**Hand-over note, visit to a mobility service operator**

The customer runs door-to-door rides for people who walk badly in a science town. Its workshop builds and repairs its own field equipment, and it wants motors, bearings and sensors it can reorder from catalogues. It needs an enclosed single-seat self-driving vehicle for footways, five a year. The rider sets a goal and is carried there, but must be able to take over by hand.

**Use**
- One rider of up to 100 kg; 6 km/h.
- Ramps of 1 in 8, driven and held.
- The wheels of one side may run 80 mm higher than the other's; the seat must stay level.
- Vehicles wait side by side, so nobody can board from the side. Step-in no higher than 300 mm.
- Many riders cannot lift a door: it opens at a button, and the rider can still get out if the power fails.

**Room**
- Drives straight through 800 mm clear doorways; no longer than 1,650 mm.
- Boarding takes place under porches 2,300 mm high.
- Turns round within a 4.5 m circle.
- Empty mass at most 240 kg, for the customer's loading platform.

**Power and surroundings**
- The depot charges at 48 V. Four hours' running at an average of 450 W.
- Outdoors all year, IP23.
- Emergency stops for rider and bystanders; no single fault may defeat a stop.
- The customer's satellite antennas have a 5/8-11 thread and need open sky.

**Money**
About €65,000 a vehicle, and no more than €40,000 once for tooling.

**Our side**
We are a general machine builder with machining, sheet metal, welding, plastics forming and printing in house. Regular suppliers cover castings, forgings, mouldings, extrusions, composites, springs, gears, circuit boards and coatings.

## Design

**What the footway puts on each wheel**

1. **Loads.** I budget 204 kg empty. With the rider that is 304 kg, or 2,980 N: 745 N a wheel on average. On uneven ground two wheels may carry nearly everything, so each corner must hold 1,490 N. A 1 in 8 ramp asks 370 N, plus about 75 N of rolling resistance.

**Boarding between parked neighbours**

2. **The front opens.** A side door is useless in a parked row. A nose that opens under a fixed roof leaves the rider to climb in beneath a 1.6 m ceiling. So nose, windscreen and roof form one clamshell, hinged 1,130 mm high behind the shoulders. It opens 60 degrees and then stands about 2.0 m high. At 90 degrees the scanner hood would reach 2,360 mm and hit the porch.

3. **Hatch drive.** A 1,500 N electric spindle works on a lever arm of at least 100 mm: 150 N m. Its stroke of about 130 mm takes 4.3 s at 30 mm/s. A 400 N gas spring on the other side and a 400 N spring in the spindle carry much of the weight. Without power, a pull handle releases both latches by Bowden cable and the rider pushes the hatch up. A switching edge round the nose and a 100 N closing limit protect hands. Two buttons at the joystick work the hatch from the seat, and one on the sensor fascia, 800 mm high, opens it from outside once whoever pressed it has stepped back.

**A level seat in a narrow body**

4. **Four upright slides.** A swinging arm 230 mm long would tilt by 25 degrees at 98 mm of upward travel, and take the steering axis with it. A vertical slide keeps that axis upright. Each corner has a size 20 profile rail with a 16 x 5 ball screw for ±50 mm of lift. A coil spring and damper sit in series with the screw, with 48 mm of bump and 12 mm of rebound.

5. **Lift force.** The 200 W servo gives 0.64 N m through a 2.5:1 belt: 0.64 × 2.5 × 2π / 0.005 = 2,010 N, or about 1,700 N after losses. I rate it at those 1,700 N: at the mass limit with a rider, two lifts alone bear 340 × 9.81 / 2 = 1,670 N each, which a rating of 1,500 N would miss by 170 N. Speed is 3,000 / 60 / 2.5 × 5 mm = 100 mm/s. A ball screw runs backward, so each servo has a brake.

6. **Guide and arm.** The wheel stands 230 mm from the spring, and the two wheel blocks are 80 mm apart: 1,490 × 230 / 80 = 4.3 kN a block, against a rating near 18 kN. At the lift's 4,500 N peak, the arm's two 12 x 45 mm webs bear 4,500 × 156 / 8,100 = 87 MPa, and about 100 MPa where the mudguard's screw holes weaken them. The plate that joins the arm to the blocks bears more. With 1,600 N through the spring and 2,900 N through the damper, it sees (1,600 × 230 + 2,900 × 178) / 4,800 = 184 MPa at its lowest block screws. 6061-T6 yields near 275 MPa.

**Turning and climbing**

7. **Steering.** Each front wheel has its own kingpin in tapered roller bearings, and its own gearmotor. Turning an 80 mm tyre on the spot, with 26 mm of scrub, takes about 0.8 × 745 N × 38 mm = 23 N m. The gearmotor gives 24 N m rated and 54 N m peak. With 45 degrees of lock and a 950 mm wheelbase, the body sweeps a circle of about 3.95 m.

8. **Drive.** Two rear gearmotors of 600 W and 28:1 turn 300 mm wheels: 3,000 / 28 = 107 rpm, or 6.06 km/h. The ramp needs 445 N × 0.15 m / 2 = 33 N m a wheel, against 50 N m rated. The brakes hold 2 × 28 = 56 N m each; standing on the ramp takes 28 N m.

**A floor low enough to step over**

9. **Frame.** The floor's aluminium tubes, 40 x 40 x 3 mm, lie between 205 and 245 mm high. With sheet and mat the floor is at 251 mm. The frame holds 10 m of tube, 12 kg. Steel of the same section would add 23 kg there and 15 kg in the four strut columns, more than the 36 kg left under the mass limit.

10. **Heavy things low.** Two 48 V, 30 Ah packs lie under the seat. Each holds 78 cells of 21 x 70 mm, 13 in series: 5.5 kg, in three layers of 26, so a case of 265 x 150 x 145 mm and 10 kg has room for them and the protection board. At the socket's 10 A and 54.6 V they fill in six to seven hours. The electronics hang on a folded rack behind it, in a bay closed against spray.

**Panels for five vehicles a year**

11. **Formed sheet.** Injection moulds for panels over a metre long would break the tooling limit. Glass laminate needs only cheap moulds, but every panel takes hand lay-up and finishing. Vacuum forming uses one-sided tools and coloured sheet. Small brackets, covers and the scanner hood are sintered nylon, which needs no tools.

**Seeing, stopping and moving cables**

12. **Sensors.** A dome lidar and a stereo camera look forward from the hatch; two scanners and a second lidar cover the rear. The satellite antenna stands on a mast beside that lidar, and higher. The rider sets the goal on a tablet, and takes over with a joystick on the right armrest.

13. **Stops.** Each stop button has a contact in both channels of a safety relay. The relay drops the main contactor and two torque-off lines, and the lift and drive brakes close.

14. **Cables.** A wheel moves from -62 to +98 mm against the frame. Steering cables hang in 250 mm loops, where the clamps part to 122 mm; drive cables have 390 mm for 230 mm. The hatch cables have 390 mm for 260 mm. Both ends are clamped, so no plug takes the pull.

**Making**

- Frame tubes: sawn, jig-drilled and TIG welded; tubes that are welded shut have 3 mm vents.
- Plates and rack: laser cut, some folded.
- Columns, bridges, arms, brackets and legs: milled 6061-T6. One leg serves all four corners.
- Kingpins and axles: turned 42CrMo4, with broached keyways. Hub housings: turned aluminium, the same front and rear.
- Hatch side tubes: bent soft, then aged. Cross tubes: sawn.
- Outer panels: ASA, 3 mm, with 4 mm for the side panels. Wall liners and dash: ABS. Windscreen, fascia and camera windows: polycarbonate. All are vacuum formed, with drafted tools for the deep shapes.
- Springs: coiled. Safety board: etched.
- Bought: rails, screws, servos, reducers, bearings, dampers, wheels, batteries, sensors, controls and seat.

**Assembly and service**

1. Weld and coat the frame.
2. Build each corner on the bench, from hub to column, and bolt it in.
3. Fit the bridges with lift motors, then belts and guards.
4. Fit bulkheads, rear deck and electronics.
5. Fit floor mat, consoles, batteries, liners, seat and controls.
6. Build the hatch apart, hang it, and connect its struts.
7. Fit side panels and rear cover last. They unscrew to give access to struts and electronics.

**Check against the brief**

The model that follows lacks side and rear windows, the front wheel brakes, the antenna's place on the roof, the switching edge on the roof's rim, the grab handles and the slots in the side panels. Its release waits for all six.

- Rider 100 kg: met by the lifts; even at 240 kg empty, two lifts alone hold the loaded vehicle at 1,670 N each if they share it evenly, against 1,700 N rated on assumed losses, to be measured. For an uneven share, each brake holds 1 N m × 2.5 × 2π / 0.005 = 3,100 N. The welded frame's strength isn't shown; its strut members must be worked out at the 4,500 N peak.
- 6 km/h: 6.06 km/h at rated motor speed on an unloaded tyre. If the tyre's rolling radius shrinks by 1.5 mm under load, the margin is gone; to be tested. If so, 25:1 reducers must go in: 6.8 km/h, 45 N m rated.
- 1 in 8 ramp: met by calculation, driving and holding.
- Level seat: met, 100 mm between the sides for the 80 mm asked.
- 800 mm door: met, 700 mm wide with wheels straight. At full lock the tyres stand about 80 mm outside the body, so it must not turn sharply in a doorway.
- Length: met, about 1,465 mm of 1,650 mm with the hatch shut. Open, it takes about 1,720 mm.
- Porch: met, about 2.0 m under 2.3 m.
- Turning circle: met, about 3.95 m within 4.5 m.
- Step-in: met, 251 mm against 300 mm, with the lifts at mid-stroke, where they stand for boarding.
- Mass: met by the budget at 204 kg of 240 kg; to be weighed with its harness and the parts still missing.
- 48 V supply: not shown. Thirteen cells in series fill at 13 × 4.2 = 54.6 V, plus the diode's drop; the customer must say whether the depot reaches that. If not, the vehicle needs a step-up charger. Four hours: met by calculation in mild weather, with packs aged to 80% and a tenth left in them: 60 Ah × 46.8 V = 2,808 Wh, and 2,808 × 0.8 × 0.9 / 450 = 4.5 h. Packs of 20 Ah would miss it at 3.3 h once aged, even run flat. Frost may take only 1 − 4 / 4.5 = 11%: the packs' cold capacity must be worked out, and a heater or larger packs added if it falls short. To be tested, with the average draw.
- Enclosed: missed. Above the side panels and rear deck the cabin is open; the hatch needs side and rear windows.
- IP23: to be tested once they are in.
- Emergency stops: met, one button in the cabin and one at the rear. Single-fault stop: missed on a 1 in 8 descent. Two channels run from the buttons to the torque-off lines; to be tested, brakes included. With one drive brake failed, the other's 56 / 0.15 = 373 N against the ramp's 370 N hardly slows a descent, so each front wheel needs a spring-applied brake too, still to be sized and checked for room at full lock.
- Setting a goal and taking over by hand: met, by tablet and joystick.
- Boarding from the front: met. Opening at a button: met, from the seat and at the nose; without the outer button, a waiting vehicle could open only on a call through its modem. On its way up the nose reaches about 250 mm further forward. So the controller opens the hatch only while the front lidar sees nobody within 500 mm of the nose, and the rear scanners nobody within 300 mm of the bumper; how surely they do is to be tested. Whoever presses the outer button stands within those 500 mm, so the controller keeps the press for 30 s and opens once they have stepped back; whether riders who walk badly manage that is to be tested. It heeds the outer button only between rides. Opening by hand: to be tested with weak riders.
- Antenna thread: met. Open sky: missed. The roof's rear edge screens the view ahead up to about 55 degrees, and the raised hatch stands over the antenna; reception is to be tested. The antenna must move onto the roof, clear while driving but tilted when the hatch is open. Its mount there and its cable over the hinge are still to be designed.
- Catalogue spares: met for bearings, by their standard numbers. Motors and sensors still need order numbers.
- Price and tooling: not costed; both sums are due before release. One-sided forming tools, sintered brackets, shared corner parts and catalogue drives serve them.

**Trade-offs and open points**

- The raised nose clears the ground by about 1.7 m, and the dash behind it clears the footwell floor by only about 1.45 m, so most riders stoop as they step in. A 10 mm foam pad covers the dash's lower edge. As they walk badly, the entry also needs a grab handle on each side, and the consoles can't carry one yet: a sideways pull of 500 N, 280 mm ahead of the console block, would put 500 × 280 / 627 = 223 MPa on the console plate, which yields near 190 MPa. The consoles must be stiffened first.
- The open roof swings about 130 mm behind the bumper. It can catch someone there, so its rim needs a switching edge that stops the hatch; the edge's lead over the hinge is still to be laid out.
- The footwell is only 326 mm wide between the wheel wells. The customer has yet to tell us whether riders manage this and the stoop.
- Steering has no brake. When a stop cuts the torque, only reducer friction holds the front wheels; whether that is enough against braking on 26 mm of scrub must be worked out. If it isn't, the steering servos need brakes.
- Side panels grow about 2.4 mm more than the frame over 30 K, between the bracket at their front and their rearmost screw, but the holes give less than 0.5 mm of play, so they must become slots along the panel; bowing is then to be tested.

design.py (build123d, millimetres) builds the pieces and their assembly, and ends with product, the parts list, where each made piece names the folder of its shop programs. Its other words: bodies: what moves as one, the first standing still; joins: how the copies of a body hold; joints: a tree, each at 0 in the pose drawn; stops: copies that meet at the end of a range; loops: pins that close a linkage; couples: gears, screws, belts and cables; rolls: how it runs on the floor; springs: their two ends; cables: drawn only; order: each copy with the way it comes from, and how far; show: about six seconds of the product at work; along: threaded on before the wire is fixed; carries: the load of its use; yearly: how many are made in a year; spec: the ratings, loads, sizes and flows of such a product; drives: what moves each axis; tools: tool points with their payload. Part 1 of 6:

FILE: design.py
"""Single-seat self-driving sidewalk vehicle with four levelling wheel struts and a powered clamshell hatch.

The nose points to -Y and the rider's left is +X. Body panels are drawn about the vehicle's datum (on the ground under
the front lip), and the hatch's pieces about the same datum with the hatch shut.
"""
import functools
import math
from bisect import bisect
from collections import defaultdict, namedtuple
from itertools import accumulate, groupby

from build123d import *


X, Y, Z = Vector(1, 0, 0), Vector(0, 1, 0), Vector(0, 0, 1)
SIDES = (1, -1)  # left, right
LOW = (Align.CENTER, Align.CENTER, Align.MIN)

# Stock
WALL, SIDE_WALL = 3, 4
THIN, SHEET, PLATE, THICK = 1.9, 3.04, 4.76, 7.94
BOND, SEALANT = 0.15, 0.2  # a glue line, and the film under a control
TAPE_W, TAPE_T = 19, 0.8  # foam tape, where long plastic lies on aluminium
PITCH = {3: 0.5, 4: 0.7, 5: 0.8, 6: 1, 8: 1.25, 10: 1.5}
CLEAR = {3: 3.4, 4: 4.5, 5: 5.5, 6: 6.6, 8: 9, 10: 11}
TAPPING_D, TAPPING_PILOT = 4.2, 3.3
LEAD_IN = 0.5
PRESS, PIN_PRESS, RING_PRESS = 0.04, 0.03, 0.02  # P7 for a bearing cup, reamed for a bush or dowel, N7 for a ball bearing whose ring is held both ways
WASHER = {8: (8.4, 16, 1.6)}  # ISO 7089

# Wheels
TYRE_D, TYRE_W, RIM_D = 300, 80, 152
AXLE_Z = TYRE_D / 2
FRONT_AXLE_Y = 290
REAR_AXLE_Y = 1240
STRUT_X, SCRUB, REAR_INSET = 284, 26, 35
STEERED, LOCK = 12, 45
WHEEL_PCD, WHEEL_PILOT, WHEEL_DISC = 100, 50, 6

# Frame of 40 x 40 x 3 tube
TUBE, TUBE_WALL = 40, 3
VENT_D, UPRIGHT_VENT_H = 3, 15  # each tube that is welded shut has a vent
FRAME_Z = 205
FRAME_TOP = FRAME_Z + TUBE
RAIL_X, INNER_RAIL_X = 140, 47
FLOOR_TONGUE = (220, 30)  # welded on the strut member, it carries the footwell's pull across the rails' joints
PLUG_CAP, PLUG_DEPTH = 2.5, 6
SPREADER = (38, 32, 12)
FRONT_MEMBER_Y, FRONT_MEMBER_L = 75, 540
STRUT_MEMBER_L = 620
SEAT_RAIL_Z = 565
HINGE_BEAM_Z, HINGE_BEAM_L = 1080, 486
ANCHOR_BEAM_Z = 740

# Strut, from the wheel's upright axis toward its column
LIFT, BUMP, REBOUND = 50, 48, 12
DAMPER_Y, SCREW_Y, COLUMN_Y, MOTOR_Y = 178, 230, 316, 400
COLUMN, COLUMN_H, RAIL_SEAT = 40, 460, 1.5
COLUMN_BOLT_X, COLUMN_BOLT_Y, COLUMN_DOWEL = 10, 16, (12, 32)
RAIL_W, RAIL_H, RAIL_L, RAIL_PITCH, RAIL_ENDS, RAIL_Z = 20, 17.5, 410, 60, (30, 20), 292  # size 20 profile rail
BLOCK_W, BLOCK_L, BLOCK_H, BLOCK_HOLES = 44, 77.5, 30, (32, 36)  # HGH20CA block
WHEEL_BLOCK_Z, LIFT_BLOCK_Z = (398, 478), 612  # they stay apart with the bump stop squeezed
RAIL_Y = COLUMN_Y + RAIL_SEAT
BLOCK_Y = RAIL_Y - BLOCK_H
ARM_Z, ARM_W, ARM_H, ARM_CORNER, ARM_NOSE = 326, 64, 45, 10, (29, 41)
ARM_TOP = ARM_Z + ARM_H
ARM_WINDOW = (52, 156, 40)
ARM_BOLT_X, ARM_BOLT_Z = 20, (9, 25)
MUDGUARD_W, MUDGUARD_Y, MUDGUARD_Z, MUDGUARD_RADIUS, MUDGUARD_CORNER = 76, (60, 175), 100, 3, 15
MUDGUARD_BOLTS = [(x, y) for x in (-26, 26) for y in (75, 145)]
CARRIAGE_T, CARRIAGE_H, REBATE = 25, 186, 3
ARM_L = BLOCK_Y - CARRIAGE_T + REBATE
BRACKET_T, BRACKET_H, SHELF_T, SHELF_NOSE = 14.5, 52, 24, 14
SEAT_D, SEAT_H, SEAT_SPIGOT, SEAT_PILOT, SEAT_BORE = 58, 55, (42, 14), (30, 5), 24
SPRING_D, SPRING_WIRE, SPRING_COILS, SPRING_SAG, SPRING_POCKET = 57, 7, 7.8, 16, (59, 3)  # 25 N/mm
SPRING_Z = ARM_TOP + SEAT_H
SPRING_L = LIFT_BLOCK_Z - SHELF_T / 2 + SPRING_POCKET[1] - SPRING_Z
DAMPER_D, DAMPER_L, BUFFER_L, COLLAR_L = 22, 155, 18, 8
NUT_D, NUT_L, NUT_FLANGE, NUT_PCD, SCREW_D, SCREW_LEAD = 28, 42, (48, 10), 38, 16, 5  # DIN 69051 ball nut 16 x 5
SCREW_Z, END_WASHER, LIFT_STOP_D = 527, (8.4, 21, 4), 28  # a DIN 7349 washer on the screw's end carries the bump ring that stops the nut
LIFT_STOP_BORE = SCREW_D - 0.5
BRIDGE_Z = FRAME_TOP + COLUMN_H
BRIDGE_W, BRIDGE_T, BRIDGE_WEB, BRIDGE_STEP, BRIDGE_END, TENSION = 76, 19, 12, 362, 34, 3
MOTOR_Z = BRIDGE_Z + BRIDGE_T - BRIDGE_WEB
GUARD_W, GUARD_H, GUARD_WALL, GUARD_POST_D, GUARD_POST_Y = 82, 37, 2, 11, (290, 352)
SHEAR_Z, SHEAR_BOLT_Z = (262, 558), (280, 350, 470, 540)
SUPPORT_D, SUPPORT_PCD, SUPPORT_T, SUPPORT_SPIGOT = 36, 44, 10, 17  # FK12 support unit
LOCKNUT_Z, LOCKNUT_H = BRIDGE_Z + 19.5, 8
PULLEY_Z, PULLEY_W, BELT_W, BELT_T = MOTOR_Z + 22, 13, 9, 2.2
TEETH = (18, 45)  # HTD 5M
PULLEY_D = tuple(round(n * 5 / math.pi - 1.14, 1) for n in TEETH)
FLANGE, FLANGE_PCD, SPIGOT_D, SHAFT_D = 60, 70, 50, 14  # 60 mm servo flange
MID_Y = (FRONT_AXLE_Y + REAR_AXLE_Y) / 2
HALF_BASE = MID_Y - FRONT_AXLE_Y
MEMBER_Y = (FRONT_AXLE_Y + COLUMN_Y + TUBE / 2, REAR_AXLE_Y - COLUMN_Y - TUBE / 2)
SHORT_RAIL_L = MEMBER_Y[1] - MEMBER_Y[0] - TUBE
HOOP_Y = MEMBER_Y[1] + SHORT_RAIL_L

# Kingpin, leg and hub
CROWN_D, CROWN_T, CROWN_Z = 104, 14, 308
Spindle = namedtuple("Spindle", "journal shoulder shaft key_w key_to nut")  # DIN 6885 keyway for the reducer's shaft; GUK ring nut
KINGPIN, AXLE = Spindle(30, 38, 14, 5, 9.3, (44, 10.9)), Spindle(35, 42, 19, 6, 12.3, (50, 11))
FINE_PITCH, THREAD_L, RELIEF, SHOULDER_FILLET, KEYED_PLAY = 1.5, 13, (1.2, 3), 1, 0.03
KINGPIN_BEARING, KINGPIN_CUP_W, HUB_BEARING, BEARING_EDGE = (30, 55, 17), 13, (35, 62, 14), 1.1  # 32006, 6007
KEYED_L, RELIEVED_D = 48, 26
ADAPTER_H, ADAPTER_SPIGOT_L = 18, 3.5
LEG_X, LEG_T, LEG_TOP_W, LEG_BOLT_Y, LEG_DOWEL_Y = -49, 25, 70, 15, 27
LEG_PLATE_BOLT, LEG_PLATE_DOWEL, DOWEL, DOWEL_IN, DOWEL_PLAY = 18, 24, (6, 16), 10, 0.03
STOP_PIN, STOP_PIN_X, STOP_NOTCH, STOP_NOTCH_Y = (6, 20), 45, (12.7, 8), 31  # they meet at 48 degrees of lock
HUB_D, HUB_PILOT, HUB_PCD, HUB_FLANGE_T, HUB_BODY_D, HUB_L, HUB_SPIGOT_L = 120, 80, 100, 12, 76, 50, 5  # IEC B14 flange C120
HUB_X = LEG_X + LEG_T - HUB_SPIGOT_L
AXLE_FLANGE, AXLE_SHOULDER_L, CAP_T = (120, 10), 3, 8
WHEEL_X = HUB_X + HUB_L + AXLE_SHOULDER_L + AXLE_FLANGE[1]
DRIVE_RATIO, STEER_RATIO = 28, 100
Servo = namedtuple("Servo", "side motor brake encoder rotor_d rotor_l")
LIFT_SERVO, DRIVE_SERVO, STEER_SERVO = Servo(60, 80, 36, 22, 30, 32), Servo(80, 76, 30, 16, 46, 44), Servo(40, 68, 0, 24, 21, 32)
DRIVE_REDUCER, STEER_REDUCER = (80, 64), (60, 85)

# Cabin
FLOOR_Z = FRAME_TOP + SHEET
MAT_T = 3
CABIN_X, LINER_X, WELL_X = 236, 313, 163
WELL_CENTRE, WELL_TOP_R, WELL_R = (300, 290), 112, 236
HEEL_Y, HEEL_TOP = MEMBER_Y[0] - TUBE / 2, 583
HEEL_EAR = [(218, 700, 3), (214, 650, 60), (198, 606, 30), (160, HEEL_TOP, 30)]  # closes the gap beside the cushion
GRIP_Z, GRIP_SIZE, HEEL_TRIM = 315, (150, 22, 12), (12, 2, 300)
LINER_DRAFT, LINER_EDGE, LINER_COVE, LINER_END = 4, 10, 8, 1045
CONSOLE = [(120, 150, 0), (120, 480, 80), (200, 670, 80), (222, 742, 24), (440, 835, 120), (955, 880, 40), (985, 1130, 30), (1150, 1130, 0), (1150, 150, 0)]
LINER_TRIM = [(52, 230, 0), (52, 400, 200), (114, 560, 200), (188, 700, 200), (221, 778, 200), (399, 954, 500), (651, 1113, 400), (840, 1164, 200), (1080, 1164, 0),
              (1080, 600, 0), (HEEL_Y - 4, 600, 12), (HEEL_Y - 4, 230, 0)]
RIM_Y, RIM_DROP, RIM_BOLTS = (230, 450, 740, LINER_END), (2, 48), [(290, 820), (410, 932), (500, 994), (680, 1096), (775, 1122), (880, 1140)]
INSERT = (5, 6)  # heat-set, M4
PANEL_BOLT_Z, CONSOLE_BOLT_Z = (300, 650), (575, 670)
BULKHEAD_BOLT_Z, BULKHEAD_Z = (290, 410, 520), (252, 540)
STOP_Y, KEY_Y, CONTROL_X, KEY_X, LATCH_Z, LATCH_X, PANEL_HOLE = 385, 294, 272, 262, 575, 258, 22.5
JOYSTICK_Y, JOYSTICK_X, POD_H, POD_PLAN = 540, 242, 26, [(-80, -45, 24), (62, -45, 24), (62, 48, 10), (-80, 48, 10)]
POD_BOLTS, POD_BUTTONS, POD_LEAD, POD_LEAD_D, BUTTON_D = [(-44, 32), (44, 32)], [(-63, -20), (-63, 20)], (0, 26), 14, 12
LATCH, LATCH_EAR, STRIKER_H = (48, 20, 18), (78, 3), 21.5
RELEASE_AT = (432, 745)  # the hand release, on the left console's inner wall
CONSOLE_FLANGES, FLANGE_END_X, CONSOLE_RADIUS, CONSOLE_BLOCK = {1: (525, 635), 4: (470, 660)}, 290, 8, (20, 40, 125)
LIP_W, LIP_EDGE, LIP_DRAFT = 526, 10, 4
LIP_PLAN = [(-360, 200, 30), (-360, 52, 30), (-130, -8, 700), (130, -8, 700), (360, 52, 30), (360, 200, 30)]
LIP_END = FRONT_MEMBER_Y + TUBE / 2
STEP_EDGE = [(220, 32, 5), (130, 12, 200)]

# Side panel: z, front edge, stretch of its roll, x over the front wheel, the flank and the rear wheel, rear edge
SIDE_X, HAUNCH_X, OPENING_X, SILL_Z = 334, 324, 267, 208
SIDE_ROWS = [(170, 30, 1, 338, 334, 324, 1378), (230, 25, 1, 343, 334, 324, 1378), (300, 21, 1, 346, 334, 324, 1378), (380, 24, 1, 346, 334, 324, 1378),
             (450, 40, 1, 346, 334, 324, 1378), (510, 62, 1, 342, 334, 324, 1378), (570, 91, 1, 333, 334, 324, 1378), (630, 120, 1, 331, 334, 324, 1378),
             (690, 144, 1.1, 331, 334, 324, 1378), (745, 162, 1.4, 331, 334, 324, 1378), (800, 194, 1.8, 330, 333, 324, 1376), (870, 250, 2.1, 328, 330, 324, 1372),
             (960, 335, 2.6, 326, 327, 323, 1364), (1050, 440, 3, 325, 325, 321, 1352), (1130, 550, 3.3, 323, 323, 319, 1338), (1190, 660, 3.4, 317, 317, 314, 1324)]
SIDE_STATIONS = (250, 400, 480, 560, 700, 840, 940, 1010, 1090, 1140, 1200, 1250)
SIDE_TRIM = [(0, 196, 0), (0, 660, 0), (135, 664, 30), (181, 710, 100), (213, 779, 200), (395, 957, 500), (650, 1118, 400), (840, 1168, 200), (1420, 1168, 0),
             (1420, 408, 0), (1130, 408, 110), (1062, 190, 0), (472, 190, 0), (410, 408, 110), (170, 408, 90), (127, 234, 20), (45, 218, 40)]
COLLAR_D, COLLAR_FLANGE, COLLAR_PLAY = 7.6, (14, 1.2), 0.15  # the screws clamp these and not the plastic
ANCHOR_POST_Y, PANEL_POST, HAUNCH_POST, LINER_POST = 1170, 30, 60, 25

# Rear cover: z, y of its middle, y at its sides; and the deck on top of it
REAR_Y, REAR_Z = 1397, (410, 1140)
REAR_ROWS = [(380, 1397, 1376), (420, 1397, 1376), (470, 1397, 1376), (560, 1397, 1376), (700, 1397, 1376), (840, 1397, 1374), (920, 1397, 1368), (990, 1397, 1360),
             (1085, 1378, 1345), (1165, 1340, 1322)]
REAR_POSTS = [(side * x, z) for side in SIDES for x, z in ((102, 466), (85, 830))]
REAR_STOP, INLET, ISOLATOR, TAIL_LAMPS = (0, 900), (-55, 700), (55, 700), [(-110, 780), (110, 780)]
DECK_Z, DECK_H, DECK_DRAFT, DECK_EDGE, DECK_PLAN = 1144, 98, 12, 22, (470, 1124, 1362, 56)
LIDAR_AT, ANTENNA_AT, MAST_D, MAST_H, MAST_BORE = (0, 1235), (156, 1255), 24, 118, 8

# Electrics
RACK_Y = HOOP_Y + TUBE / 2
RACK_W, RACK_END_W, RACK_Z, RACK_RADIUS, RACK_SHELF, RACK_TOP, SHELF_CORNER = 420, 352, 325, 8, 240, 125, 30
RACK_FACE = RACK_Y + PLATE
BAY_Z, BAY_BACK, BAY_PORT = 440, [(RACK_W / 2, 1388), (160, 1394)], (1240, 130, 24)  # its floor; the port's y, width and length
SHIELD_BACK, SHIELD_PORT_D = [(1388, BAY_Z, 0), (1386, 900, 400), (1374, 1030, 300), (1342, 1130, 100), (1320, 1170, 10)], 18
DRIVER, DRIVERS = (130, 90, 34), [(-140, 542), (0, 542), (140, 542), (-140, 650)]
DISTRIBUTOR, DISTRIBUTOR_AT = (130, 90, 40), (0, 650)
CONVERTER, CONVERTER_AT = (130, 90, 40), (0, 755)
RELAY, RELAY_AT = (110, 80, 50), (-140, 755)
HATCH_DRIVER, HATCH_DRIVER_AT = (110, 80, 30), (140, 755)
COMPUTER, COMPUTER_AT = (220, 140, 66), (0, 1060)
CONTROLLER, CONTROLLER_AT = (130, 80, 44), (0, 920)
MODEM, MODEM_AT = (130, 80, 28), (140, 920)
CONTACTOR_AT, FUSE_AT, BRANCH_FUSES, DIODE_AT = (110, 650), (190, 650), [(170, 835), (196, 835)], (-185, 835)
BOARD, BOARD_AT, BOARD_INSET, BOARD_POST = (120, 80, 1.6), (-140, 920), 5, 10
BOARD_PLUGS = {name: (16 * (k % 6) - 40, 30 if k < 6 else -30) for k, name in enumerate(
    ["rear stop", "stop", "key", "left latch", "right latch", "brow lamp", "supply", "contactor", "torque off", "control", "inlet", "tail lamps"])} | {"relay": (-30, 0)}
RACK_PORTS = [(0, 374, 100, 36), (0, 470, 160, 40), (0, 830, 130, 44)]  # x, z, width, height
CLAMP, TALL_CLAMP = (40, 7.2), (110, 14)  # height, bore
SHELF_CLAMPS, RACK_CLAMPS = [(x, RACK_FACE + 28) for x in (22, -22)], [(180, 990), (-180, 990)]
REAR_SCANNERS, RESISTOR, RESISTOR_Y = [(-145, 1372), (145, 1372)], (200, 60, 30), 1310
BUMPER, BUMPER_LIP, BUMPER_L = (28, 30), 9, 70  # reach and height
BATTERY, BATTERY_X, STRAP_X, STRAP_W, STRAP_FOOT = (265, 150, 145), 132.6, (70, 205), 30, 26
PAD_L, PAD_T, PAD_SQUEEZE = 130, 3, 0.4
TRAY, BATTERY_STOP, TERMINAL, POLE_PLUG = (600, 226), (25, 3, 120), (40, 18, 14), (30, 34)
BELLY_BOLT_X, BELLY_X = 100, 250
GYRO_Z = 480

# Seat. Back: z, half width, reach of its wings, thickness. Cushion: y, half width, underside, top of the middle, top of the bolsters
SEAT_Z, SEAT_BOLT_Y, RUNNER, RUNNER_Y = SEAT_RAIL_Z + TUBE / 2, (765, 1095), (36, 4), (660, 1115)
RIVET_NUT = (11, 15, 15, 1.5)  # M8: body, length, flange and its thickness
BACK_Y, BACK_Z, RECLINE = 907, 676, 14
BACK_ROWS = [(612, 150, 20, 90), (690, 165, 45, 95), (770, 215, 105, 95), (895, 230, 125, 95), (1005, 230, 125, 95), (1085, 226, 95, 92), (1132, 212, 40, 90),
             (1178, 240, 62, 90), (1228, 246, 70, 90), (1270, 228, 55, 88), (1296, 160, 20, 86), (1328, 118, 8, 86), (1366, 92, 4, 84), (1390, 72, 2, 66), (1394, 40, 1, 30)]
CUSHION_ROWS = [(512, 120, 648, 668, 678), (514, 166, 630, 680, 700), (545, 204, 608, 682, 726), (620, 212, 596, 678, 734), (730, 212, 596, 668, 730), (850, 204, 596, 659, 724),
                (945, 190, 596, 656, 706), (990, 170, 598, 654, 675)]
QUILT_W, QUILT_L, DIAMOND, SEAM = 216, 470, (54, 104), 4
PAD_AT, PAD_LENGTH, PAD_RAKE = (725, 667), 340, 4
HARNESS_SLOT = [(34, 1196, 10), (120, 1196, 12), (88, 1262, 24), (34, 1288, 12)]

# Hatch, drawn shut
HINGE_Y, HINGE_Z, OPEN = 1200, 1130, 60
HATCH_TUBE, HATCH_WALL, HATCH_X, HATCH_BEND = 25, 3, 243.5, 80
HATCH_OUT = HATCH_X + HATCH_TUBE / 2
HATCH_PATH = [(62, 380), (172, 760), (172, 978), (708, 1560), (1114, 1560)]
CROSS_TUBES = [(0, 16), (0, 285), (1, 140), (3, 137), (3, 391)]  # run of the side tube, distance along it
HATCH_ARM = [(1222, 1092, 30), (1240, 1160, 60), (1114, 1564, 8), (1008, 1564, 8), (1010, 1430, 60), (1150, 1165, 60), (1066, 1046, 22), (1108, 1012, 22)]
PIN_D, PIN_L, PIN_COLLAR, BUSH = 12, 15, (28, 3), (14, 20, 1, 10)  # a bolt clamps the collared pin to its plate; the hatch has 1 mm of end play each way
LEVER, LEVER_DOWN, ANCHOR = 130, 40, (1102, 695)
EYE_W, EYE_D, EYE_BORE, EYE_COLLAR, STRUT_BODY_L, STRUT_ROD_L = 11, 24, 12, (22, 16), 280, 250
ARM_COVER, ARM_COVER_H = [(880, 1192, 8), (1125, 1204, 60), (1208, 1240, 40), (1130, 1446, 12), (1000, 1446, 40), (960, 1300, 200)], (36, 16)
ARM_LINER, ARM_LINER_H = [(1142, 1192, 12), (1201, 1250, 8), (1116, 1541, 6), (1013, 1541, 6), (1014, 1430, 60)], 22
NOSE_W, NOSE_Z, FASCIA_Z, FASCIA_BACK = 526, (266, 598), (602, 912), 3.7
EDGE_W, EDGE_H, EDGE_T, EDGE_LEAD = 5, 9, 6, (260, 62.5, 590)  # the switching edge round the nose
COWL_Z, COWL_Y, COWL_OPENING, BROW_Z, BROW_LAMP = 698, 184, 255, (838, 898), 12
# Front of the hatch: z, y of its middle, y at its sides, half width, rise of its middle
FRONT_ROWS = [(240, 8, 42, 300, 0), (300, -2, 35, 300, 0), (400, -11, 30, 300, 0), (500, -6, 38, 300, 0), (570, 6, 54, 300, 0), (620, 42, 74, 300, 0), (690, 54, 86, 300, 0),
              (780, 56, 98, 300, 0), (850, 60, 110, 300, 10), (915, 68, 126, 298, 24), (975, 108, 148, 295, 38), (1020, 165, 182, 288, 48), (1048, 215, 222, 284, 48)]
SCREEN_W, SCREEN_RUN, SCREEN_BULGE = 512, (48, 711), (30, 44)
ROOF_Y, ROOF_Z = (622, 1132), 1450
# Roof: y, z of its middle, z at its shoulders
ROOF_ROWS = [(600, 1518, 1478), (650, 1562, 1530), (705, 1594, 1584), (790, 1598, 1588), (900, 1597, 1586), (1010, 1597, 1586), (1100, 1596, 1587), (1150, 1578, 1577)]
ROOF_X = 267
ROOF_CONSOLE, CONSOLE_RAKE = (170, 320, 1030, 1589), 16  # width, length, and y and z of its rear end: it runs out over the rider's head
HOOD_Z, HOOD_H, HOOD_PLAN = 655, 72, [(-94, 95, 16), (-86, 26, 30), (-50, -34, 24), (50, -34, 24), (86, 26, 30), (94, 95, 16)]
SCANNER_D, SCANNER_H, SCANNER_Y, SCANNER_PAD = 62, 64, 11, 23
CAMERA_X, CAMERA_Y, CAMERA_Z, CAMERA_PORT, WINDOW_LAP = 160, 126, 755, 90, 8
DASH_Y, DASH_H, DASH_DRAFT, DASH_EDGE = 184.5, 74, 14, 34
DASH = [(-166, 622, 70), (166, 622, 70), (304, 850, 64), (190, 936, 70), (-190, 936, 70), (-304, 850, 64)]
DASH_TRIM = [(-190, 612, 10), (190, 612, 10), (226, 668, 10), (298, 668, 4), (298, 946, 4), (-298, 946, 4), (-298, 668, 4), (-226, 668, 10)]
NOSE_CHEEK = [(44, 272, 2), (36, 400, 300), (52, 540, 200), (84, 635, 100), (92, 694, 3), (166, 694, 3), (50, 290, 10)]
CHEEK_RUN = (10, 300)
TABLET, TABLET_TILT, TABLET_FOOT = (250, 170, 12), 25, (300, 885)

# Service loops of the cables to wheels and hatch
STEER_LOOP_L, DRIVE_LOOP_L, HATCH_LOOP_L = 250, 390, 390  # from clamp to clamp, marked on the cable
STEER_LEAD_D, DRIVE_LEAD_D, HATCH_BUNDLE_D = 6, 10, 12
CLIP_W, CLIP_WALL, CLIP_TAB, CLIP_REACH = 10, 2, 1.6, 10  # rubber-lined P-clip; its screw stands that far beside its eye
ANGLE_FOOT, ANGLE_RADIUS, ANGLE_BOLTS = 31, 4, [(-26, 22), (26, 22)]  # the foot of cable posts and cable brackets
CABLE_POST_Y, CABLE_POST_H, POST_CLIP_H = 41, 166, 156  # behind the kingpin, and over the arm
CABLE_BRACKET_Z, BRACKET_CLIP_Y = 212, 80  # its underside, and ahead of the rear axle
CABLE_BRACKET_EDGE = [(ARM_W / 2, 20, 10), (90, 120, 20), (90, 184, 5), (66, 184, 5), (-ARM_W / 2, 20, 10)]  # ahead of the axle, and in from the leg
CONSOLE_CLIP_AT, HATCH_CLIP_AT, SHIELD_CLAMP_AT = (420, 550), (1220, 1190), (1320, 950)  # y and z of their eyes
HATCH_CLIP_LEAN, HATCH_LOOP_SLANT = 45, 150  # with the hatch shut; the loop leaves the clip straight for that far
SHELF_CLAMP, SHIELD_CLAMP = (40, DRIVE_LEAD_D), (35, HATCH_BUNDLE_D)  # pillar and bore


# Features that many pieces share
Hole = namedtuple("Hole", "at along d depth kind", defaults=["through"])  # through, flat, reamed, tapped (through) or blind (tapped)


def core(hole):
    """The diameter and depth of the drill that goes before the tap or reamer."""
    if hole.kind == "reamed":
        return round(hole.d - 0.2, 1) if hole.d < 13 else round(2 * hole.d - 1) / 2, hole.depth + 0.5
    return round(hole.d - PITCH[hole.d] + 0.01, 1), hole.depth + 4 * PITCH[hole.d]


def drill(holes):
    """Cuts holes in the part that is being built."""
    cutters = []
    for hole in holes:
        mouth = Plane(hole.at, z_dir=hole.along)
        if hole.kind in ("blind", "reamed"):
            d, depth = core(hole)
            cutters += [Solid.make_cylinder(d / 2, depth, mouth), Solid.make_cone(d / 2, 0, 0.3 * d, mouth.offset(depth))]
        cutters.append(Solid.make_cylinder(hole.d / 2, hole.depth, mouth))
    add(cutters, mode=Mode.SUBTRACT)


def square(pcd):
    """Four places on a bolt circle, at 45 degrees."""
    return grid(pcd / math.sqrt(2), pcd / math.sqrt(2))


def grid(across, along):
    return [(u * across / 2, v * along / 2) for u in (-1, 1) for v in (-1, 1)]


def outline(corners):
    """A face in XY from corners (x, y, radius)."""
    points = [c[:2] for c in corners]
    turning = sum(a[0] * b[1] - a[1] * b[0] for a, b in zip(points, points[1:] + points[:1]))
    with BuildSketch() as sketch:
        Polygon(*(points if turning > 0 else points[::-1]), align=None)
        for x, y, radius in corners:
            if radius:
                fillet(sketch.vertices().sort_by_distance((x, y, 0))[0], radius)
    return sketch.face()


def turned(profile):
    """A piece turned about Z from its half section (radius, z); a third number rounds that corner."""
    with BuildPart() as part:
        with BuildSketch(Plane.XZ):
            add(outline([(*corner, 0)[:3] for corner in profile]))
        revolve(axis=Axis.Z)
    return part.part


def ring(bore, outside, z0, z1):
    return turned([(bore / 2, z0), (outside / 2, z0), (outside / 2, z1), (bore / 2, z1)])


def box(x, y, z):
    """A block between two values of each coordinate."""
    return Solid.make_box(*(abs(b - a) for a, b in (x, y, z)), Plane((min(x), min(y), min(z))))


def faired(rows, steps=4):
    """Rows at close steps along the fair curve (a cubic B-spline) that the given rows steer."""
    spans = len(rows) - 3
    knots, fine = [0] * 3 + list(range(spans + 1)) + [spans] * 3, []
    for step in range(spans * steps + 1):
        t, k = step / steps, min(step // steps, spans - 1)
        near = list(rows[k:k + 4])
        for level in (1, 2, 3):
            for j in range(3, level - 1, -1):
                share = (t - knots[j + k]) / (knots[j + k + 4 - level] - knots[j + k])
                near[j] = tuple(a + share * (b - a) for a, b in zip(near[j - 1], near[j]))
        fine.append(near[3])
    return fine


def skin(net, outward):
    """A smooth face lofted through evenly spaced sections that a net of points steers."""
    rows = [[Vector(p) for p in row] for row in zip(*(faired(column, 24) for column in zip(*net)))]
    run = [0, *accumulate(sum((q - p).length for p, q in zip(a, b)) for a, b in zip(rows, rows[1:]))]
    count, sections = 2 * len(net), []
    for k in range(count + 1):
        i = min(bisect(run, reached := run[-1] * k / count), len(run) - 1)
        poles = [p + (q - p) * ((reached - run[i - 1]) / (run[i] - run[i - 1])) for p, q in zip(rows[i - 1], rows[i])]
        sections.append(Wire([Edge.make_bspline(poles, [0] * 3 + list(range(len(poles) - 2)) + [len(poles) - 3] * 3, 3)]))
    face = Shell.make_loft(sections).face()
    return face if face.normal_at().dot(outward) > 0 else -face


def under(face, outward, depth=400):
    """The room behind a skin."""
    return Solid.extrude(face, -outward * depth)


def lump(plan, height, draft, edge, wall=0):
    """A drafted boss with a rounded top on XY, or the same with a wall laid over it."""
    lean = math.radians(draft)
    with BuildPart() as part:
        with BuildSketch(Plane.XY.offset(wall)):
            add(plan)
            if wall:
                offset(amount=wall * (1 - math.sin(lean)) / math.cos(lean), kind=Kind.INTERSECTION)
        extrude(amount=height, taper=draft)
        fillet(part.faces().sort_by(Axis.Z)[-1].edges(), edge + wall)
    return part.part


def tube(length, holes=(), side=TUBE, wall=TUBE_WALL):
    """Square tube along X about its middle."""
    with BuildPart() as part:
        with BuildSketch(Plane.YZ):
            Rectangle(side, side)
            Rectangle(side - 2 * wall, side - 2 * wall, mode=Mode.SUBTRACT)
        extrude(amount=length / 2, both=True)
        if holes:
            drill(holes)
    return part.part


def flat(face, thickness, holes=()):
    """A piece cut from sheet, on XY."""
    with BuildPart() as part:
        extrude(face, amount=thickness, dir=Z)
        if holes:
            drill(holes)
    return part.part


def down(places, z, d, depth, kind="through"):
    """Holes drilled down from the height z."""
    return [Hole((x, y, z), -Z, d, depth, kind) for x, y in places]


def head(at, along):
    """Where a screw sits that goes in along that way."""
    return Location(Plane(at, z_dir=-Vector(along)))


def clip_eye(bore):
    """The middle of a P-clip's eye, from the foot of its screw."""
    r = bore / 2 + CLIP_WALL
    return Vector(r + CLIP_REACH, 0, r)


def heads(places, holes, proud=0):
    """The screws in those holes of each copy, with their heads that far before the holes' mouths."""
    return [place * head(Vector(h.at) - h.along * proud, h.along) for place in places for h in holes]


def on(places, inner):
    return [place * spot for place in places for spot in inner]


def side_plane(x, outward=1):
    """A plane along the vehicle whose sketch axes are y and z."""
    return Plane((x, 0, 0), x_dir=Y, z_dir=X * outward)


def front_plane(y):
    """A plane that faces forward, whose sketch axes are x and z."""
    return Plane.XZ.offset(-y)


# Body panels
@functools.cache
def side_skin():
    net = []
    for z, front, run, fender, flank, haunch, rear in SIDE_ROWS:
        start = front + 75 * run
        squeeze = min(1, (SIDE_STATIONS[-1] - start - 60) / (SIDE_STATIONS[-1] - SIDE_STATIONS[0]))
        row = [(250, front - 6 * run), (0.6 * 250 + 0.4 * fender, front + 4 * run), (fender - 14, front + 13 * run), (fender, front + 36 * run), (fender, start)]
        row += [(x, SIDE_STATIONS[-1] - (SIDE_STATIONS[-1] - y) * squeeze) for x, y in zip([fender] * 2 + [flank] * 6 + [haunch] * 4, SIDE_STATIONS)]
        row += [(haunch - 4, rear - 44), (haunch - 20, rear - 12), (250, rear + 4)]
        net.append([(x, y, z) for x, y in row])
    return skin(net, X)


SIDE_BOLTS = [(SIDE_X, y, z) for y in MEMBER_Y for z in PANEL_BOLT_Z] + [(HAUNCH_X, ANCHOR_POST_Y, ANCHOR_BEAM_Z)]
SIDE_HOLES = [Hole((x + SIDE_WALL + 1, y, z), -X, 8, SIDE_WALL + 2) for x, y, z in SIDE_BOLTS]


@functools.cache
def make_left_side_panel():
    with BuildPart() as part:
        thicken(side_skin(), amount=SIDE_WALL)
        add(box((OPENING_X, 400), (-50, 1500), (SILL_Z, 1300)), mode=Mode.INTERSECT)
        extrude(side_plane(200) * outline(SIDE_TRIM), amount=200, dir=X, mode=Mode.INTERSECT)
        drill(SIDE_HOLES)
    return part.part


def make_right_side_panel():
    with BuildPart() as part:
        add(mirror(make_left_side_panel(), Plane.YZ, mode=Mode.PRIVATE))
    return part.part


def lip_form(wall=0):
    """The tool that the lip is drawn over, or the same with the sheet on it."""
    return Pos(0, 0, FRAME_Z - 20) * lump(outline(LIP_PLAN), TUBE + 20, LIP_DRAFT, LIP_EDGE, wall)


LIP_BOLTS = [(x, FRONT_MEMBER_Y) for x in (-200, -70, 70, 200)]
LIP_HOLES = down(LIP_BOLTS, FRAME_TOP + WALL, 5, WALL)


def make_front_lip():
    with BuildPart() as part:
        add(lip_form(WALL))
        add(lip_form(), mode=Mode.SUBTRACT)
        add(box((-LIP_W / 2, LIP_W / 2), (-50, LIP_END), (FRAME_Z, 300)), mode=Mode.INTERSECT)
        drill(LIP_HOLES)
    return part.part


@functools.cache
def rear_skin():
    stations = [(-290, 1.25), (-245, 0.8), (-195, 0), (-150, 0), (-80, 0), (0, 0)]
    stations += [(-x, share) for x, share in stations[-2::-1]]
    return skin([[(x, middle + share * (edge - middle), z) for x, share in stations] for z, middle, edge in REAR_ROWS], Y)


REAR_HOLES = [Hole((x, REAR_Y + WALL + 1, z), -Y, d, WALL + 2) for d, places in ((8, REAR_POSTS), (PANEL_HOLE, [REAR_STOP, INLET, ISOLATOR, *TAIL_LAMPS])) for x, z in places]


def make_rear_cover():
    with BuildPart() as part:
        thicken(rear_skin(), amount=WALL)
        add(box((-LIP_W / 2, LIP_W / 2), (1200, 1500), REAR_Z), mode=Mode.INTERSECT)
        drill(REAR_HOLES)
    return part.part


def deck_form(wall=0):
    width, y0, y1, corner = DECK_PLAN
    plan = outline([(-width / 2, y0, corner), (width / 2, y0, corner), (width / 2, y1, corner), (-width / 2, y1, corner)])
    return Pos(0, 0, DECK_Z - 10) * lump(plan, DECK_H + 10, DECK_DRAFT, DECK_EDGE, wall)


DECK_TOP = DECK_Z + DECK_H + WALL
LIDAR_BOLTS = [(LIDAR_AT[0] + u, LIDAR_AT[1] + v) for u, v in grid(56, 56)]
DECK_BOLTS = [(x, 1205) for x in (-130, 130)]
DECK_HOLES = down(LIDAR_BOLTS + DECK_BOLTS, DECK_TOP, CLEAR[6], WALL) + down([LIDAR_AT, ANTENNA_AT], DECK_TOP, 17, WALL)


def make_rear_deck():
    with BuildPart() as part:
        add(deck_form(WALL))
        add(deck_form(), mode=Mode.SUBTRACT)
        add(box((-300, 300), (1100, 1400), (DECK_Z, 1300)), mode=Mode.INTERSECT)
        drill(DECK_HOLES)
    return part.part


@functools.cache
def liner_form(wall=0):
    """The left liner's tool: a flat wall, the console with its armrest and pillar, and the dome of the wheel well."""
    base, rise = side_plane(LINER_X, -1), LINER_X - WALL - WELL_X
    with BuildPart() as part:
        add(box((LINER_X - wall, LINER_X + 25), (0, 1200), (0, 1220)))
        add(base * lump(outline([(y, -z, r) for y, z, r in CONSOLE]), LINER_X - WALL - CABIN_X, LINER_DRAFT, LINER_EDGE, wall))
        wall_face = part.faces().filter_by(Plane.YZ).sort_by(Axis.X)[-2]
        fillet(wall_face.inner_wires()[0].edges(), LINER_COVE - wall)
        with BuildSketch(Plane((LINER_X, *WELL_CENTRE), x_dir=Y, z_dir=Z)):
            add(outline([(0, -5, 0), (WELL_R + 12, -5, 0), (WELL_R + 12, 0, 0), (WELL_R - 1, 0, LINER_COVE), (WELL_R - 14, 52, 110), (WELL_TOP_R + 8, rise, 50), (0, rise, 0)]))
            if wall:
                offset(amount=wall, kind=Kind.INTERSECTION)
                split(bisect_by=Plane.YZ)
        revolve(axis=Axis((0, *WELL_CENTRE), X))
    return part.part


def console_face(corner, side, y=None, z=None, x=CONTROL_X):
    """A place on the console's wall between that corner of its outline and the next, with Z out of the wall and X along it."""
    (y0, z0, _), (y1, z1, _) = CONSOLE[corner:corner + 2]
    share = (y - y0) / (y1 - y0) if z is None else (z - z0) / (z1 - z0)
    along, lean = Vector(0, y1 - y0, z1 - z0).normalized(), math.radians(LINER_DRAFT)
    out = X.cross(along)
    normal = out * math.cos(lean) - X * side * math.sin(lean)
    foot = Vector(side * x, y0 + share * (y1 - y0), z0 + share * (z1 - z0)) - out * (LINER_X - x) * math.tan(lean)
    return Plane(foot + normal * WALL, x_dir=along, z_dir=normal)


POD_AT, STOP_AT, KEY_AT = console_face(4, -1, y=JOYSTICK_Y, x=JOYSTICK_X), console_face(3, 1, y=STOP_Y), console_face(3, 1, y=KEY_Y, x=KEY_X)
LATCH_AT = [console_face(1, side, z=LATCH_Z, x=LATCH_X) for side in SIDES]
LATCH_BOLTS, LATCH_LEADS, JOYSTICK_BOLTS = [(-32, 0), (32, 0)], [(-9, 0), (9, 0)], [(-36, 0), (36, 0)]


def console_holes(side, top, depth, bolt, kind="through"):
    """The holes for latch and joystick pod, from that height over the console's face."""
    groups = [(LATCH_AT[side < 0], LATCH_BOLTS, bolt, kind), (LATCH_AT[side < 0], LATCH_LEADS, 8, "through")]
    groups += [(POD_AT, POD_BOLTS, bolt, kind), (POD_AT, [POD_LEAD], POD_LEAD_D, "through")] * (side < 0)
    return [Hole(plane.from_local_coords((u, v, top)), -plane.z_dir, d, depth, how) for plane, places, d, how in groups for u, v in places]


def liner_holes(side):
    holes = [Hole((side * (CABIN_X - 1), y, PANEL_BOLT_Z[1]), X * side, 8, WALL + 2) for y in MEMBER_Y]
    holes += [Hole((side * (LINER_X - WALL - 1), y, z), X * side, 5, WALL + 2) for y, z in RIM_BOLTS]
    if side > 0:
        holes += [Hole(plane.offset(1).origin, -plane.z_dir, PANEL_HOLE, WALL + 2) for plane in (STOP_AT, KEY_AT, side_plane(CABIN_X, -1).shift_origin((CABIN_X, *RELEASE_AT)))]
    return holes + console_holes(side, 1, WALL + 2, CLEAR[5])


@functools.cache
def liner_shell():
    with BuildPart() as part:
        add(liner_form(WALL))
        add(liner_form(), mode=Mode.SUBTRACT)
        add(box((100, LINER_X + 5), (0, LINER_END), (FLOOR_Z + MAT_T, 1300)), mode=Mode.INTERSECT)
        extrude(side_plane(100) * outline(LINER_TRIM), amount=250, dir=X, mode=Mode.INTERSECT)
    return part.part


def make_left_liner():
    with BuildPart() as part:
        add(liner_shell())
        drill(liner_holes(1))
    return part.part


def make_right_liner():
    with BuildPart() as part:
        add(mirror(liner_shell(), Plane.YZ, mode=Mode.PRIVATE))
        drill(liner_holes(-1))
    return part.part


WEB_X = STRUT_X - COLUMN / 2 - CONSOLE_BLOCK[0] - PLATE / 2
FOLD = 90 - LINER_DRAFT
FOLD_CORNER = -(LINER_X - WEB_X) * math.tan(math.radians(LINER_DRAFT)) - (PLATE / 2 + SEALANT) / math.cos(math.radians(LINER_DRAFT))
FOLD_BACK = (CONSOLE_RADIUS + PLATE / 2) * math.tan(math.radians(FOLD / 2))


def console_edge(corner, reach):
    """A place on the console plate's edge, where its folds begin, with Y along the edge and Z out of it; reach is z on the front wall, and y on top."""
    start, end = (Vector(WEB_X, y, z) for y, z, _ in CONSOLE[corner:corner + 2])
    along = (end - start).normalized()
    run = (reach - start.Z) / along.Z if corner < 3 else (reach - start.Y) / along.Y
    return Plane(start + along * run + X.cross(along) * (FOLD_CORNER - FOLD_BACK), x_dir=X, z_dir=X.cross(along))


def console_web():
    """The console plate's upright part: its edge follows the liner, and a notch clears the belt guard."""
    edge = [(*list(console_edge(corner, reach).origin)[1:], 0) for corner, reach in ((1, 520), (1, 660), (3, 245), (3, 420), (4, 465), (4, 665))]
    guard_y, guard_z, back = FRONT_AXLE_Y + SCREW_Y - GUARD_W / 2 - 6, BRIDGE_Z + BRIDGE_T, MEMBER_Y[0] + COLUMN / 2 + 6
    with BuildSketch() as plan:
        add(outline(edge + [(edge[-1][0], guard_z + GUARD_H + 6, 8), (guard_y, guard_z + GUARD_H + 6, 8), (guard_y, guard_z - 6, 8), (back, guard_z - 6, 8), (back, CONSOLE_BOLT_Z[0] - 22, 8)]))
        add(outline([(225, 570, 16), (380, 580, 20), (380, 735, 20), (280, 690, 20)]), mode=Mode.SUBTRACT)
        for place, d in ((RELEASE_AT, 40), ((MEMBER_Y[0], PANEL_BOLT_Z[1]), 14)):
            with Locations(place):
                Circle(d / 2, mode=Mode.SUBTRACT)
    return plan.face()


FLANGE_L = (FLANGE_END_X - WEB_X) / math.cos(math.radians(LINER_DRAFT))


def flange_holes(side):
    return console_holes(side, -WALL - SEALANT, PLATE, 4, "tapped")


def console_clip_hole(side):
    y, z = CONSOLE_CLIP_AT
    return Hole((side * (WEB_X + PLATE / 2), y - clip_eye(STEER_LEAD_D).X, z), -X * side, 4, PLATE, "tapped")


def console_plate(side):
    """Reaches forward from a front column inside the console, and carries latch and armrest on its two flanges."""
    lean = math.radians(LINER_DRAFT)
    with BuildPart() as part:
        extrude(side_plane(WEB_X - PLATE / 2) * console_web(), amount=PLATE, dir=X)
        for corner, span in CONSOLE_FLANGES.items():
            start, end = (console_edge(corner, reach) for reach in span)
            flange = folded([(0, -10), (0, FOLD_BACK), (FLANGE_L * math.cos(lean), FOLD_BACK + FLANGE_L * math.sin(lean))], PLATE, CONSOLE_RADIUS, (end.origin - start.origin).length)
            add(Plane((start.origin + end.origin) / 2, x_dir=-start.y_dir, z_dir=start.z_dir) * flange)
        if side < 0:
            mirror(about=Plane.YZ, mode=Mode.REPLACE)
        drill(flange_holes(side) + [console_clip_hole(side)])
    return part.part


def make_left_console_plate():
    return console_plate(1)


def make_right_console_plate():
    return console_plate(-1)


CONSOLE_BLOCK_Z = sum(CONSOLE_BOLT_Z) / 2
CONSOLE_BLOCK_HOLES = [Hole((CONSOLE_BLOCK[0] / 2, 0, z - CONSOLE_BLOCK_Z), -X, d, CONSOLE_BLOCK[0], kind)
                       for z, d, kind in (*((z, 8, "tapped") for z in CONSOLE_BOLT_Z), (PANEL_BOLT_Z[1], 14, "through"))]


def make_console_block():
    with BuildPart() as part:
        Box(*CONSOLE_BLOCK)
        drill(CONSOLE_BLOCK_HOLES)
    return part.part


POD_HOLES = down(POD_BOLTS, POD_H, CLEAR[4], POD_H)


def make_joystick_pod():
    """Sets the joystick in from the wall, so that a hand has room round it at full lean."""
    with BuildPart() as part:
        add(lump(outline(POD_PLAN), POD_H, 4, 6))
        with BuildSketch():
            add(outline(POD_PLAN))
            offset(amount=-6)
            with Locations(*POD_BOLTS):
                Circle(11, mode=Mode.SUBTRACT)
        extrude(amount=POD_H - WALL, mode=Mode.SUBTRACT)
        drill(POD_HOLES + down(JOYSTICK_BOLTS, POD_H, CLEAR[4], WALL) + down([(0, 0)], POD_H, 12, WALL) + down(POD_BUTTONS, POD_H, BUTTON_D + 0.2, WALL))
    return part.part


def rim_strip(k, side):
    """Closes the slot between liner and side panel along the opening, and ties the two together."""
    with BuildPart() as part:
        with BuildSketch(side_plane(LINER_X)):
            for drop, mode in zip(RIM_DROP, (Mode.ADD, Mode.SUBTRACT)):
                with Locations((0, -drop)):
                    add(outline(LINER_TRIM), mode=mode)
        extrude(amount=40)
        add(box((LINER_X, 400), (RIM_Y[k] + 0.5, RIM_Y[k + 1] - 0.5), (700, 1200)), mode=Mode.INTERSECT)
        add(Pos(-BOND, 0, 0) * under(side_skin(), X, 150), mode=Mode.INTERSECT)
        drill([Hole((LINER_X, y, z), X, INSERT[0], 40) for y, z in RIM_BOLTS[2 * k:2 * k + 2]])
        if side < 0:
            mirror(about=Plane.YZ, mode=Mode.REPLACE)
    return part.part


def make_left_front_rim_strip():
    return rim_strip(0, 1)


def make_left_middle_rim_strip():
    return rim_strip(1, 1)


def make_left_rear_rim_strip():
    return rim_strip(2, 1)


def make_right_front_rim_strip():
    return rim_strip(0, -1)


def make_right_middle_rim_strip():
    return rim_strip(1, -1)


def make_right_rear_rim_strip():
    return rim_strip(2, -1)


def floor_plan(front):
    """The footwell from the given front corners back, round both wheel wells."""
    half = front + [(WELL_X + WALL, 190, 40), (WELL_X + WALL, 410, 40), (CABIN_X + WALL, 505, 10), (CABIN_X + WALL, HEEL_Y, 0)]
    return outline(half + [(-x, y, r) for x, y, r in half[::-1]])


def make_floor_mat():
    return flat(floor_plan([(150, 10, 700), (262, 42, 6), (262, 84, 6)]), MAT_T, down(LIP_BOLTS, MAT_T, 5, MAT_T))


HEEL_BOLTS = [(x, z) for x in (-RAIL_X, RAIL_X) for z in (290, 510)]


def make_heel_panel():
    half, low = CABIN_X - 1, FLOOR_Z + MAT_T
    side = [(half, low, 3), (half, HEEL_EAR[0][1], 3), *HEEL_EAR]
    return flat(outline(side + [(-x, z, r) for x, z, r in side[::-1]]), WALL, down(HEEL_BOLTS, WALL, 5, WALL))


def make_heel_grip():
    with BuildPart() as part:
        with BuildSketch():
            RectangleRounded(*GRIP_SIZE[:2], 5)
        extrude(amount=GRIP_SIZE[2], taper=8)
        with Locations((0, -GRIP_SIZE[1] / 2, 0)):
            Box(GRIP_SIZE[0] - 24, GRIP_SIZE[1], GRIP_SIZE[2] - 3, align=LOW, mode=Mode.SUBTRACT)
    return part.part


def angle_bar(leg, wall, length):
    with BuildPart() as part:
        with BuildSketch(Plane.YZ):
            Polygon((0, 0), (leg, 0), (leg, wall), (wall, wall), (wall, leg), (0, leg), align=None)
        extrude(amount=length / 2, both=True)
    return part.part


def make_heel_trim():
    return angle_bar(*HEEL_TRIM)


def padded(half, plane):
    """A closed section of upholstery from the points of one half."""
    points = half + [(-u, v) for u, v in half[-2:0:-1]]
    return Wire([Edge.make_spline([plane.from_local_coords(p) for p in points], periodic=True, parameters=list(range(len(points) + 1)))])

def quilted(length, width=QUILT_W):
    """A pad on XY, stitched in diamonds."""
    with BuildPart() as part:
        with BuildSketch(Plane.XY.offset(-24)):
            Rectangle(width, length)
        extrude(amount=29)
        across, along = DIAMOND
        rows, columns = math.ceil(length / along), round(width / across)
        with BuildPart():
            with BuildSketch(Plane.XY.offset(5)):
                with Locations(*[(i * across / 2, j * along / 2) for i in range(-columns, columns + 1) for j in range(-rows, rows + 1) if (i + j) % 2 == 0]):
                    Polygon((across / 2 - SEAM / 2, 0), (0, along / 2 - SEAM), (SEAM / 2 - across / 2, 0), (0, SEAM - along / 2))
            extrude(amount=6, taper=35)
            Box(width - SEAM, length - SEAM, 40, mode=Mode.INTERSECT)
    return part.part


def make_seat():
    lean, backs, cushions = math.tan(math.radians(RECLINE)), [], []
    for z, w, reach, t in faired(BACK_ROWS, 2):
        half = [(0, 0), (0.28 * w, 0), (0.5 * w, -0.04 * reach), (0.72 * w, -0.68 * reach), (0.9 * w, -reach + 2), (w, 0.3 * t - 0.8 * reach), (0.92 * w, 0.65 * t - 0.2 * reach), (0.58 * w, 0.96 * t), (0, t)]
        backs.append(padded(half, Plane((0, BACK_Y + (z - BACK_Z) * lean + (BACK_ROWS[0][3] - t) / 3, z))))
    for y, w, low, middle, bolster in faired(CUSHION_ROWS, 2):
        half = [(0, middle), (0.28 * w, middle), (0.52 * w, middle + 3), (0.76 * w, 0.3 * middle + 0.7 * bolster), (0.93 * w, bolster), (w, 0.7 * bolster + 0.3 * low),
                (0.86 * w, low + 14), (0.55 * w, low), (0, low)]
        cushions.append(padded(half, front_plane(y)))
    with BuildPart() as part:
        add(Solid.make_loft(backs))
        for side in SIDES:
            extrude(front_plane(900) * outline([(side * x, z, r) for x, z, r in HARNESS_SLOT]), amount=350, dir=Y, mode=Mode.SUBTRACT)
        add(Solid.make_loft(cushions))
        add(Pos(0, BACK_Y, BACK_Z) * Rot(90 - RECLINE, 0, 0) * Pos(0, QUILT_L / 2 + 14, 1) * quilted(QUILT_L))
        add(Pos(0, *PAD_AT) * Rot(-PAD_RAKE, 0, 0) * quilted(PAD_LENGTH))
        for side in SIDES:  # runners of angle, which lie on the rails and are screwed to their sides
            inner, outer = side * (RUNNER_X - RUNNER[0]), side * (RUNNER_X + RUNNER[1])
            add(box((inner, outer), RUNNER_Y, (SEAT_Z, SEAT_Z + RUNNER[1])))
            add(box((side * RUNNER_X, outer), RUNNER_Y, (SEAT_Z - RUNNER[0], SEAT_Z)))
            add(box((inner, side * RAIL_X), (RUNNER_Y[0], CUSHION_ROWS[-2][0]), (SEAT_Z, SEAT_Z + RUNNER[0])))
        drill(SEAT_HOLES)
    return part.part


RUNNER_X = RAIL_X + TUBE / 2 + RIVET_NUT[3]
SEAT_HOLES = [Hole((side * (RUNNER_X + RUNNER[1]), y, SEAT_RAIL_Z), -X * side, CLEAR[8], RUNNER[1]) for side in SIDES for y in SEAT_BOLT_Y]


# Hatch
def along_tube(run, distance):
    """A place on the hatch's side tubes, midway between them: Y along the run and Z out of the cabin."""
    start, end = (Vector(0, *p) for p in HATCH_PATH[run:run + 2])
    way = (end - start).normalized()
    return Plane(start + way * distance, x_dir=X, z_dir=X.cross(way))


CROSS_AT = [along_tube(*spot) for spot in CROSS_TUBES]


def round_cross_tube(index, open_to):
    """The room of a cross tube in a bracket that is slipped over it."""
    half = HATCH_TUBE / 2 + BOND
    return CROSS_AT[index] * box((-HATCH_X, HATCH_X), (-half, half), (-half * open_to, 200 * open_to))


@functools.cache
def front_skin():
    net = []
    for z, middle, edge, width, rise in FRONT_ROWS:
        half = [(width + 5, 230, -0.9), (width + 2, edge + 50, -0.5), (width - 4, edge + 14, -0.2), (width - 36, edge - 1, 0), (width - 110, middle + 0.42 * (edge - middle), 0.55),
                (90, middle + 0.06 * (edge - middle), 0.95), (0, middle - 1, 1.02)]
        half = [(x, min(y, 230 + k), z + rise * share) for k, (x, y, share) in enumerate(half)]
        net.append([(-x, y, h) for x, y, h in half] + half[-2::-1])
    return skin(net, -Y)


@functools.cache
def front_shell():
    with BuildPart() as part:
        thicken(front_skin(), amount=WALL)
    return part.part


def behind_front(back=0):
    return Pos(0, back + BOND, 0) * under(front_skin(), -Y)


def brow_window(inset=0):
    """The cowl's opening seen from the front."""
    half, (low, high) = COWL_OPENING - inset, (z - inset for z in BROW_Z)
    return outline([(-half, 600, 0), (half, 600, 0), (half, low, 24), (0, 2 * high - low - 32, 520), (-half, low, 24)])


def make_nose_panel():
    with BuildPart() as part:
        add(front_shell())
        add(box((EDGE_W - NOSE_W / 2, NOSE_W / 2 - EDGE_W), (-100, 200), NOSE_Z), mode=Mode.INTERSECT)
    return part.part


def make_nose_edge():
    """A rubber switching strip along the edges that close on the lip and the side panels."""
    half = NOSE_W / 2 - EDGE_W + BOND
    with BuildPart() as part:
        add(Pos(0, 1.5 - EDGE_T, 0) * under(front_skin(), -Y, EDGE_T))
        add(box((-NOSE_W / 2, NOSE_W / 2), (-100, 200), (NOSE_Z[0] - EDGE_H, NOSE_Z[1])), mode=Mode.INTERSECT)
        add(box((-half, half), (-100, 200), (NOSE_Z[0] - BOND, 700)), mode=Mode.SUBTRACT)
    return part.part


HOOD_BOLTS = [(x, HOOD_Z + 40) for x in (-66, 66)]
SCANNER_LEAD_Z, LAMP_LEAD, TABLET_LEAD_Z = HOOD_Z + 30, (247, 828), TABLET_FOOT[1] - 5
FASCIA_HOLES = [Hole((x, 40 + abs(x) / 6, z), Y, d, 41) for d, places in ((CLEAR[4] + 0.5, HOOD_BOLTS), (12, [(0, SCANNER_LEAD_Z)]), (7, [LAMP_LEAD])) for x, z in places]
FASCIA_MIDDLE = [Vector(0, *spot) for spot in faired([(middle + 0.02 * (edge - middle) - 0.67, z + rise) for z, middle, edge, _, rise in FRONT_ROWS])]  # up the front skin at x = 0
